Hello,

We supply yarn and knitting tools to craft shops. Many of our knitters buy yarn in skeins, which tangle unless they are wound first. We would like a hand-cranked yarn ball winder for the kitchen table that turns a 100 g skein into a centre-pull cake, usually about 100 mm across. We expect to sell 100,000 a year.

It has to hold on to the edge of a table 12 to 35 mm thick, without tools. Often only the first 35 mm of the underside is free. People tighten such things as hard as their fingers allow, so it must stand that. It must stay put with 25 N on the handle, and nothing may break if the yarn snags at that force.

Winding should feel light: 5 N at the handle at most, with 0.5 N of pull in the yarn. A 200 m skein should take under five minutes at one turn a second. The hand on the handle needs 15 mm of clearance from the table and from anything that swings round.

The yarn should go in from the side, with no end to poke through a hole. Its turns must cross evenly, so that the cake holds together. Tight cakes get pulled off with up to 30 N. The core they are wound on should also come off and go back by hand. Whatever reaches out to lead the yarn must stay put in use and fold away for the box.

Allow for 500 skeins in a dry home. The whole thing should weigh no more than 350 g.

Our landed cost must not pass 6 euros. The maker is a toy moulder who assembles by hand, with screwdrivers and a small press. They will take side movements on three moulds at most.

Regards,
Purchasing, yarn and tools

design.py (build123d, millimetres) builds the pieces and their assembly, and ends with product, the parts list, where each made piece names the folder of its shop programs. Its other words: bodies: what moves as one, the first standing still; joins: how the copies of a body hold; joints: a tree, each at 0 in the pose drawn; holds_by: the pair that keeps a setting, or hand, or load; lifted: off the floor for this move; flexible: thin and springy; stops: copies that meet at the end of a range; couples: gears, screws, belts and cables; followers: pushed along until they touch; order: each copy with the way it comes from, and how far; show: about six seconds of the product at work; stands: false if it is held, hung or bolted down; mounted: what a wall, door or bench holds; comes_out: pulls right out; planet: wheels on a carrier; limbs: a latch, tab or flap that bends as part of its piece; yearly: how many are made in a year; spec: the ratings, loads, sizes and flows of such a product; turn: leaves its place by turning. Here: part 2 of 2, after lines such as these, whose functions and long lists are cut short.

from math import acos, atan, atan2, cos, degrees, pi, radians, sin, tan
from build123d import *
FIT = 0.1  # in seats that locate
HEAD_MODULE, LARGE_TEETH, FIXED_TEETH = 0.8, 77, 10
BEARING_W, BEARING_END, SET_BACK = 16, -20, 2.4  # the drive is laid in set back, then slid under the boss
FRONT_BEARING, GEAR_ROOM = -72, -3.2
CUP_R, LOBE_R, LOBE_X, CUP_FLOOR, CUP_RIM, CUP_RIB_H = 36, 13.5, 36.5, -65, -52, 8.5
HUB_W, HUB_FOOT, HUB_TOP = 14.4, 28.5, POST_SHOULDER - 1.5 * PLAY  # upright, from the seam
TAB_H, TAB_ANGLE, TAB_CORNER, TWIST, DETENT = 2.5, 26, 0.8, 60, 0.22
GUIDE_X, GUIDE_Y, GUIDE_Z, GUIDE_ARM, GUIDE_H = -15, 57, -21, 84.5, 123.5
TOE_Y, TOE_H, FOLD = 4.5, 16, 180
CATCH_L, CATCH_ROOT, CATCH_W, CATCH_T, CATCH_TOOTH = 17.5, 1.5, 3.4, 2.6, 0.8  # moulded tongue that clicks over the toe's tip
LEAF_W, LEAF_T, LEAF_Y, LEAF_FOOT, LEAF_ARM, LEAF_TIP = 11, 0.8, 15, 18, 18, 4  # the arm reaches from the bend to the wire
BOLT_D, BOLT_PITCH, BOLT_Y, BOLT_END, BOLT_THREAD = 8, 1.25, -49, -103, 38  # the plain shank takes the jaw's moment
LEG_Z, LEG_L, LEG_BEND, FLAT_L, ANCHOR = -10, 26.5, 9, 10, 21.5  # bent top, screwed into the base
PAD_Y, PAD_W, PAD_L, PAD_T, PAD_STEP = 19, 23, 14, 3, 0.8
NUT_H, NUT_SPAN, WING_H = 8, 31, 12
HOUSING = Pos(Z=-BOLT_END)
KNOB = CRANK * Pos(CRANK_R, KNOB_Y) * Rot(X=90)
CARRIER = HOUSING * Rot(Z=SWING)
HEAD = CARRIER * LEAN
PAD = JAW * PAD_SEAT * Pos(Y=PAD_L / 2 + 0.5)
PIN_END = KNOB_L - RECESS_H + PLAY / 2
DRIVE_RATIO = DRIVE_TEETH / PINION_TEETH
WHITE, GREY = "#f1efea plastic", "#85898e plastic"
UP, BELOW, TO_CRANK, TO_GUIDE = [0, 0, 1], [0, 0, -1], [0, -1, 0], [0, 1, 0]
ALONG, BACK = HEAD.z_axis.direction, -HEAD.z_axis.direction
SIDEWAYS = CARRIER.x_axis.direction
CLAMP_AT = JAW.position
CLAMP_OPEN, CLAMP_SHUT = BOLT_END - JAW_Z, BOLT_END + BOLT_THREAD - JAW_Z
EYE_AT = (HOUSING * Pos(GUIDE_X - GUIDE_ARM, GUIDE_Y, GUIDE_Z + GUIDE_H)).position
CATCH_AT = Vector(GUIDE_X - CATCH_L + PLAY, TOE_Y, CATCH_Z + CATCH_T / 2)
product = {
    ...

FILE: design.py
    "pieces": {
        "Base": {"folder": "base", "material": "ABS", "finish": GREY},
        "Cover": {"folder": "cover", "material": "ABS", "finish": WHITE},
        "Crank": {"folder": "crank", "material": "acetal (POM)", "finish": WHITE},
        "Crank shaft": {"folder": "crank_shaft", "material": "cold-heading steel C10C", "finish": "zinc steel"},
        "Drive gear": {"folder": "drive_gear", "material": "PA6", "finish": WHITE},
        "Knob": {"folder": "knob", "material": "ABS", "finish": GREY},
        "Post": {"folder": "post", "material": "bolt steel 23MnB4", "finish": "zinc steel"},
        "Carrier pinion": {"folder": "carrier_pinion", "material": "acetal (POM)", "finish": WHITE},
        "Carrier": {"folder": "carrier", "material": "ABS", "finish": WHITE},
        "Fixed pinion": {"folder": "fixed_pinion", "material": "PA6", "finish": WHITE},
        "Large gear": {"folder": "large_gear", "material": "acetal (POM)", "finish": WHITE},
        "Plate": {"folder": "plate", "material": "ABS", "finish": WHITE},
        "Bobbin": {"folder": "bobbin", "material": "ABS", "finish": WHITE},
        "Yarn guide": {"folder": "yarn_guide", "material": "cold-heading steel C10C", "finish": "nickel"},
        "Guide leaf": {"folder": "guide_leaf", "material": "stainless spring steel 301", "finish": "stainless steel", "flexible": True},
        "Clamp bolt": {"folder": "clamp_bolt", "material": "bolt steel 23MnB4", "finish": "zinc steel",
                       "threads": [{"male": True, "d": BOLT_D, "pitch": BOLT_PITCH, "from": [0, 0, BOLT_END - LEG_Z], "to": [0, 0, BOLT_END - LEG_Z + BOLT_THREAD]}]},
        "Clamp jaw": {"folder": "clamp_jaw", "material": "ABS", "finish": GREY},
        "Jaw pad": {"folder": "jaw_pad", "material": "rubber", "finish": "black rubber"},
        "Wing nut": {"bought": "wing nut M8, cold-formed steel", "material": "steel", "finish": "chrome", "grams": 10,
                     "threads": [{"male": False, "d": BOLT_D, "pitch": BOLT_PITCH, "from": [0, 0, 0], "to": [0, 0, NUT_H]}]},
        "Housing screw": {"bought": "TAPPING 2.9x9.5"},
        "Anchor screw": {"bought": "TAPPING 2.9x9.5"},
        "Leaf screw": {"bought": "TAPPING 2.9x9.5"},
        "Knob screw": {"bought": "TAPPING 3.9x13", "finish": "chrome"},
        "Gear screw": {"bought": "TAPPING 3.9x13"},
        "Plate screw": {"bought": "TAPPING 3.9x13"},
        "Knob washer": {"bought": "ISO7089 M4"},
        "Gear washer": {"bought": "large washer ISO 7093, 4.3 x 12 x 1", "material": "steel", "finish": "zinc steel", "grams": 0.8},
        "Sole disc": {"bought": "self-adhesive blanking disc 18 x 0.3", "material": "PET", "finish": GREY, "grams": 0.1},
        "Post clip": {"bought": "DIN6799 2.3"},
    },

    "bodies": {
        "frame": ["Base-1"],
        "crank": ["Crank-1", "Crank shaft-1", "Drive gear-1", "Knob washer-1", "Knob screw-1"],
        "knob": ["Knob-1"],
        "carrier": ["Carrier-1", "Carrier pinion-1"],
        "spindle": ["Large gear-1", "Gear washer-1", "Gear screw-1", "Plate-1", "Plate screw-1", "Bobbin-1"],
        "guide": ["Yarn guide-1"],
        "jaw": ["Clamp jaw-1", "Jaw pad-1"],
        "nut": ["Wing nut-1"],
    },
    "joins": [
        ["Crank shaft-1", "Crank-1", "press"],
        ["Crank shaft-1", "Drive gear-1", "press"],
        ["Base-1", "Post-1", "overmould"],
        ["Sole disc-1", "Base-1", "glue"],
        ["Jaw pad-1", "Clamp jaw-1", "glue"],
        ["Carrier pinion-1", "Carrier-1", "press"],  # the fit only centres: the square drives, and shoulder and flange shut the hub in
        ["Bobbin-1", "Plate-1", "snap"],  # a bayonet with detents, which the user twists back to lift the bobbin off
    ],
    "joints": [
        {"name": "crank", "type": "hinge", "on": "frame", "moves": "crank", "at": (HOUSING * Pos(Y=FRONT_BEARING)).position, "axis": TO_GUIDE, "holds_by": "hand"},
        {"name": "knob", "type": "hinge", "on": "crank", "moves": "knob", "at": (KNOB * Pos(Z=PIN_END / 2)).position, "axis": TO_GUIDE},
        {"name": "carrier", "type": "hinge", "on": "frame", "moves": "carrier", "at": (HOUSING * Pos(Z=HUB_FOOT)).position, "axis": UP},
        {"name": "spindle", "type": "hinge", "on": "carrier", "moves": "spindle", "at": (HEAD * Pos(Z=CUP_FLOOR)).position, "axis": ALONG},
        # Off the table, the guide swings down and right over for the box.
        {"name": "guide", "type": "hinge", "on": "frame", "moves": "guide", "at": (HOUSING * Pos(GUIDE_X, LEAF_Y, GUIDE_Z)).position, "axis": TO_CRANK,
         "range": [0, FOLD], "lifted": True, "holds_by": ["Guide leaf-1", "Yarn guide-1"]},
        # With the nut full on its thread the clamp takes tables from 9 to 37 mm thick.
        {"name": "nut", "type": "screw", "on": "frame", "moves": "nut", "at": CLAMP_AT, "axis": UP, "pitch": BOLT_PITCH,
         "range": [360 * CLAMP_OPEN / BOLT_PITCH, 360 * CLAMP_SHUT / BOLT_PITCH], "comes_out": True},
        {"name": "jaw", "type": "turn-slide", "on": "frame", "moves": "jaw", "at": CLAMP_AT, "axis": UP, "range": {"slide": [CLAMP_OPEN, CLAMP_SHUT]}, "comes_out": True},
    ],
    "stops": [{"joint": "guide", "at": end, "between": ["Yarn guide-1", "Base-1"]} for end in (0, FOLD)],
    "limbs": [{"name": "guide catch", "of": "Base-1", "box": [CATCH_AT + (0, -CATCH_W / 2 - FIT, -CATCH_T), CATCH_AT + (CATCH_L, CATCH_W / 2 + FIT, CATCH_T)],
               "at": (HOUSING * Pos(CATCH_AT)).position, "axis": TO_CRANK, "range": [0, 3]}],
    "couples": [
        {"follows": "carrier", "drive": "crank", "ratio": DRIVE_RATIO, "between": ["Carrier pinion-1", "Drive gear-1"]},
        {"follows": "spindle", "drive": "carrier", "ratio": FIXED_TEETH / LARGE_TEETH, "between": ["Large gear-1", "Fixed pinion-1"], "planet": True},
    ],
    "followers": [{"joint": "jaw.slide", "between": ["Clamp jaw-1", "Wing nut-1"], "toward": -1},
                  {"joint": "guide catch", "between": ["guide catch", "Yarn guide-1"], "toward": -1}],
    "order": [
        {"put": ["Base-1"]},
        {"put": ["Post-1"], "from": UP, "travel": 40},  # moulded in
        {"put": ["Sole disc-1"], "from": BELOW, "travel": 5},
        {"put": ["Clamp bolt-1"], "from": UP, "travel": 110},
        {"put": ["Anchor screw-1"], "from": UP, "travel": 30},
        {"put": ["Yarn guide-1"], "from": BELOW, "travel": 30},
        {"put": ["Guide leaf-1"], "from": BELOW, "travel": 10},
        {"put": ["Leaf screw-1", "Leaf screw-2"], "from": BELOW, "travel": 15},
        {"group": "drive", "steps": [
            {"put": ["Crank-1"]},
            {"put": ["Crank shaft-1"], "from": TO_GUIDE, "travel": 15},
            {"put": ["Drive gear-1"], "from": TO_GUIDE, "travel": 15}]},
        {"put": ["@drive"], "path": [[0, 0.1 - SET_BACK, 0], [0, 0, 80]]},
        {"put": ["Cover-1"], "from": UP, "travel": 60},
        {"put": [f"Housing screw-{k}" for k in range(1, 5)], "from": BELOW, "travel": 30},
        {"group": "head", "steps": [
            {"put": ["Carrier-1"]},
            {"put": ["Carrier pinion-1"], "from": BELOW, "travel": 20},
            {"put": ["Large gear-1"], "from": ALONG, "travel": 25},
            {"put": ["Gear washer-1"], "from": BACK, "travel": 10},
            {"put": ["Gear screw-1"], "from": BACK, "travel": 20},
            {"put": ["Fixed pinion-1"], "path": [SIDEWAYS * 3.5, [0, 0, 30]]}]},
        {"put": ["@head"], "from": UP, "travel": 40},  # the fixed pinion slips on its flats; only the clip keeps the head on
        {"put": ["Post clip-1"], "path": [CARRIER.y_axis.direction * -5, [0, 0, 30]]},
        {"put": ["Plate-1"], "from": ALONG, "travel": 25},
        {"put": ["Plate screw-1"], "from": ALONG, "travel": 25},
        {"put": ["Bobbin-1"], "turn": {"at": HEAD.position, "axis": ALONG, "angle": TWIST}, "from": ALONG, "travel": 15},
        {"put": ["Knob-1"], "from": TO_CRANK, "travel": 25},
        {"put": ["Knob washer-1"], "from": TO_CRANK, "travel": 10},
        {"put": ["Knob screw-1"], "from": TO_CRANK, "travel": 20},
        {"group": "clamp", "steps": [{"put": ["Clamp jaw-1"]}, {"put": ["Jaw pad-1"], "from": UP, "travel": 10}]},
        {"put": ["@clamp"], "from": BELOW, "travel": 75},
        {"put": ["Wing nut-1"], "from": BELOW, "travel": 40},
    ],
    "show": [{"move": {"nut": 720}, "seconds": 1}, {"move": {"crank": 720, "knob": -720}, "seconds": 5, "steady": True}],
    "spec": {"grams": 340, "mates": [["Clamp bolt-1", "M8"]],
             "work": [{"drive": "crank", "by": "hand", "out": "carrier", "travel": 360 * DRIVE_RATIO, "newtons": 25}],  # 0.5 N of yarn on a 100 mm cake
             "loads": [{"on": "Bobbin-1", "newtons": 30, "way": ALONG},
                       {"on": "Yarn guide-1", "newtons": 1, "way": [0.9, -0.45, 0], "at": EYE_AT},
                       {"on": "Jaw pad-1", "newtons": 450, "way": BELOW, "at": (PAD * Pos(0, -PAD_L / 6, PAD_T)).position}]},  # 1.25 N m on the wing nut
    "stands": False,
    "mounted": ["Base-1"],
}
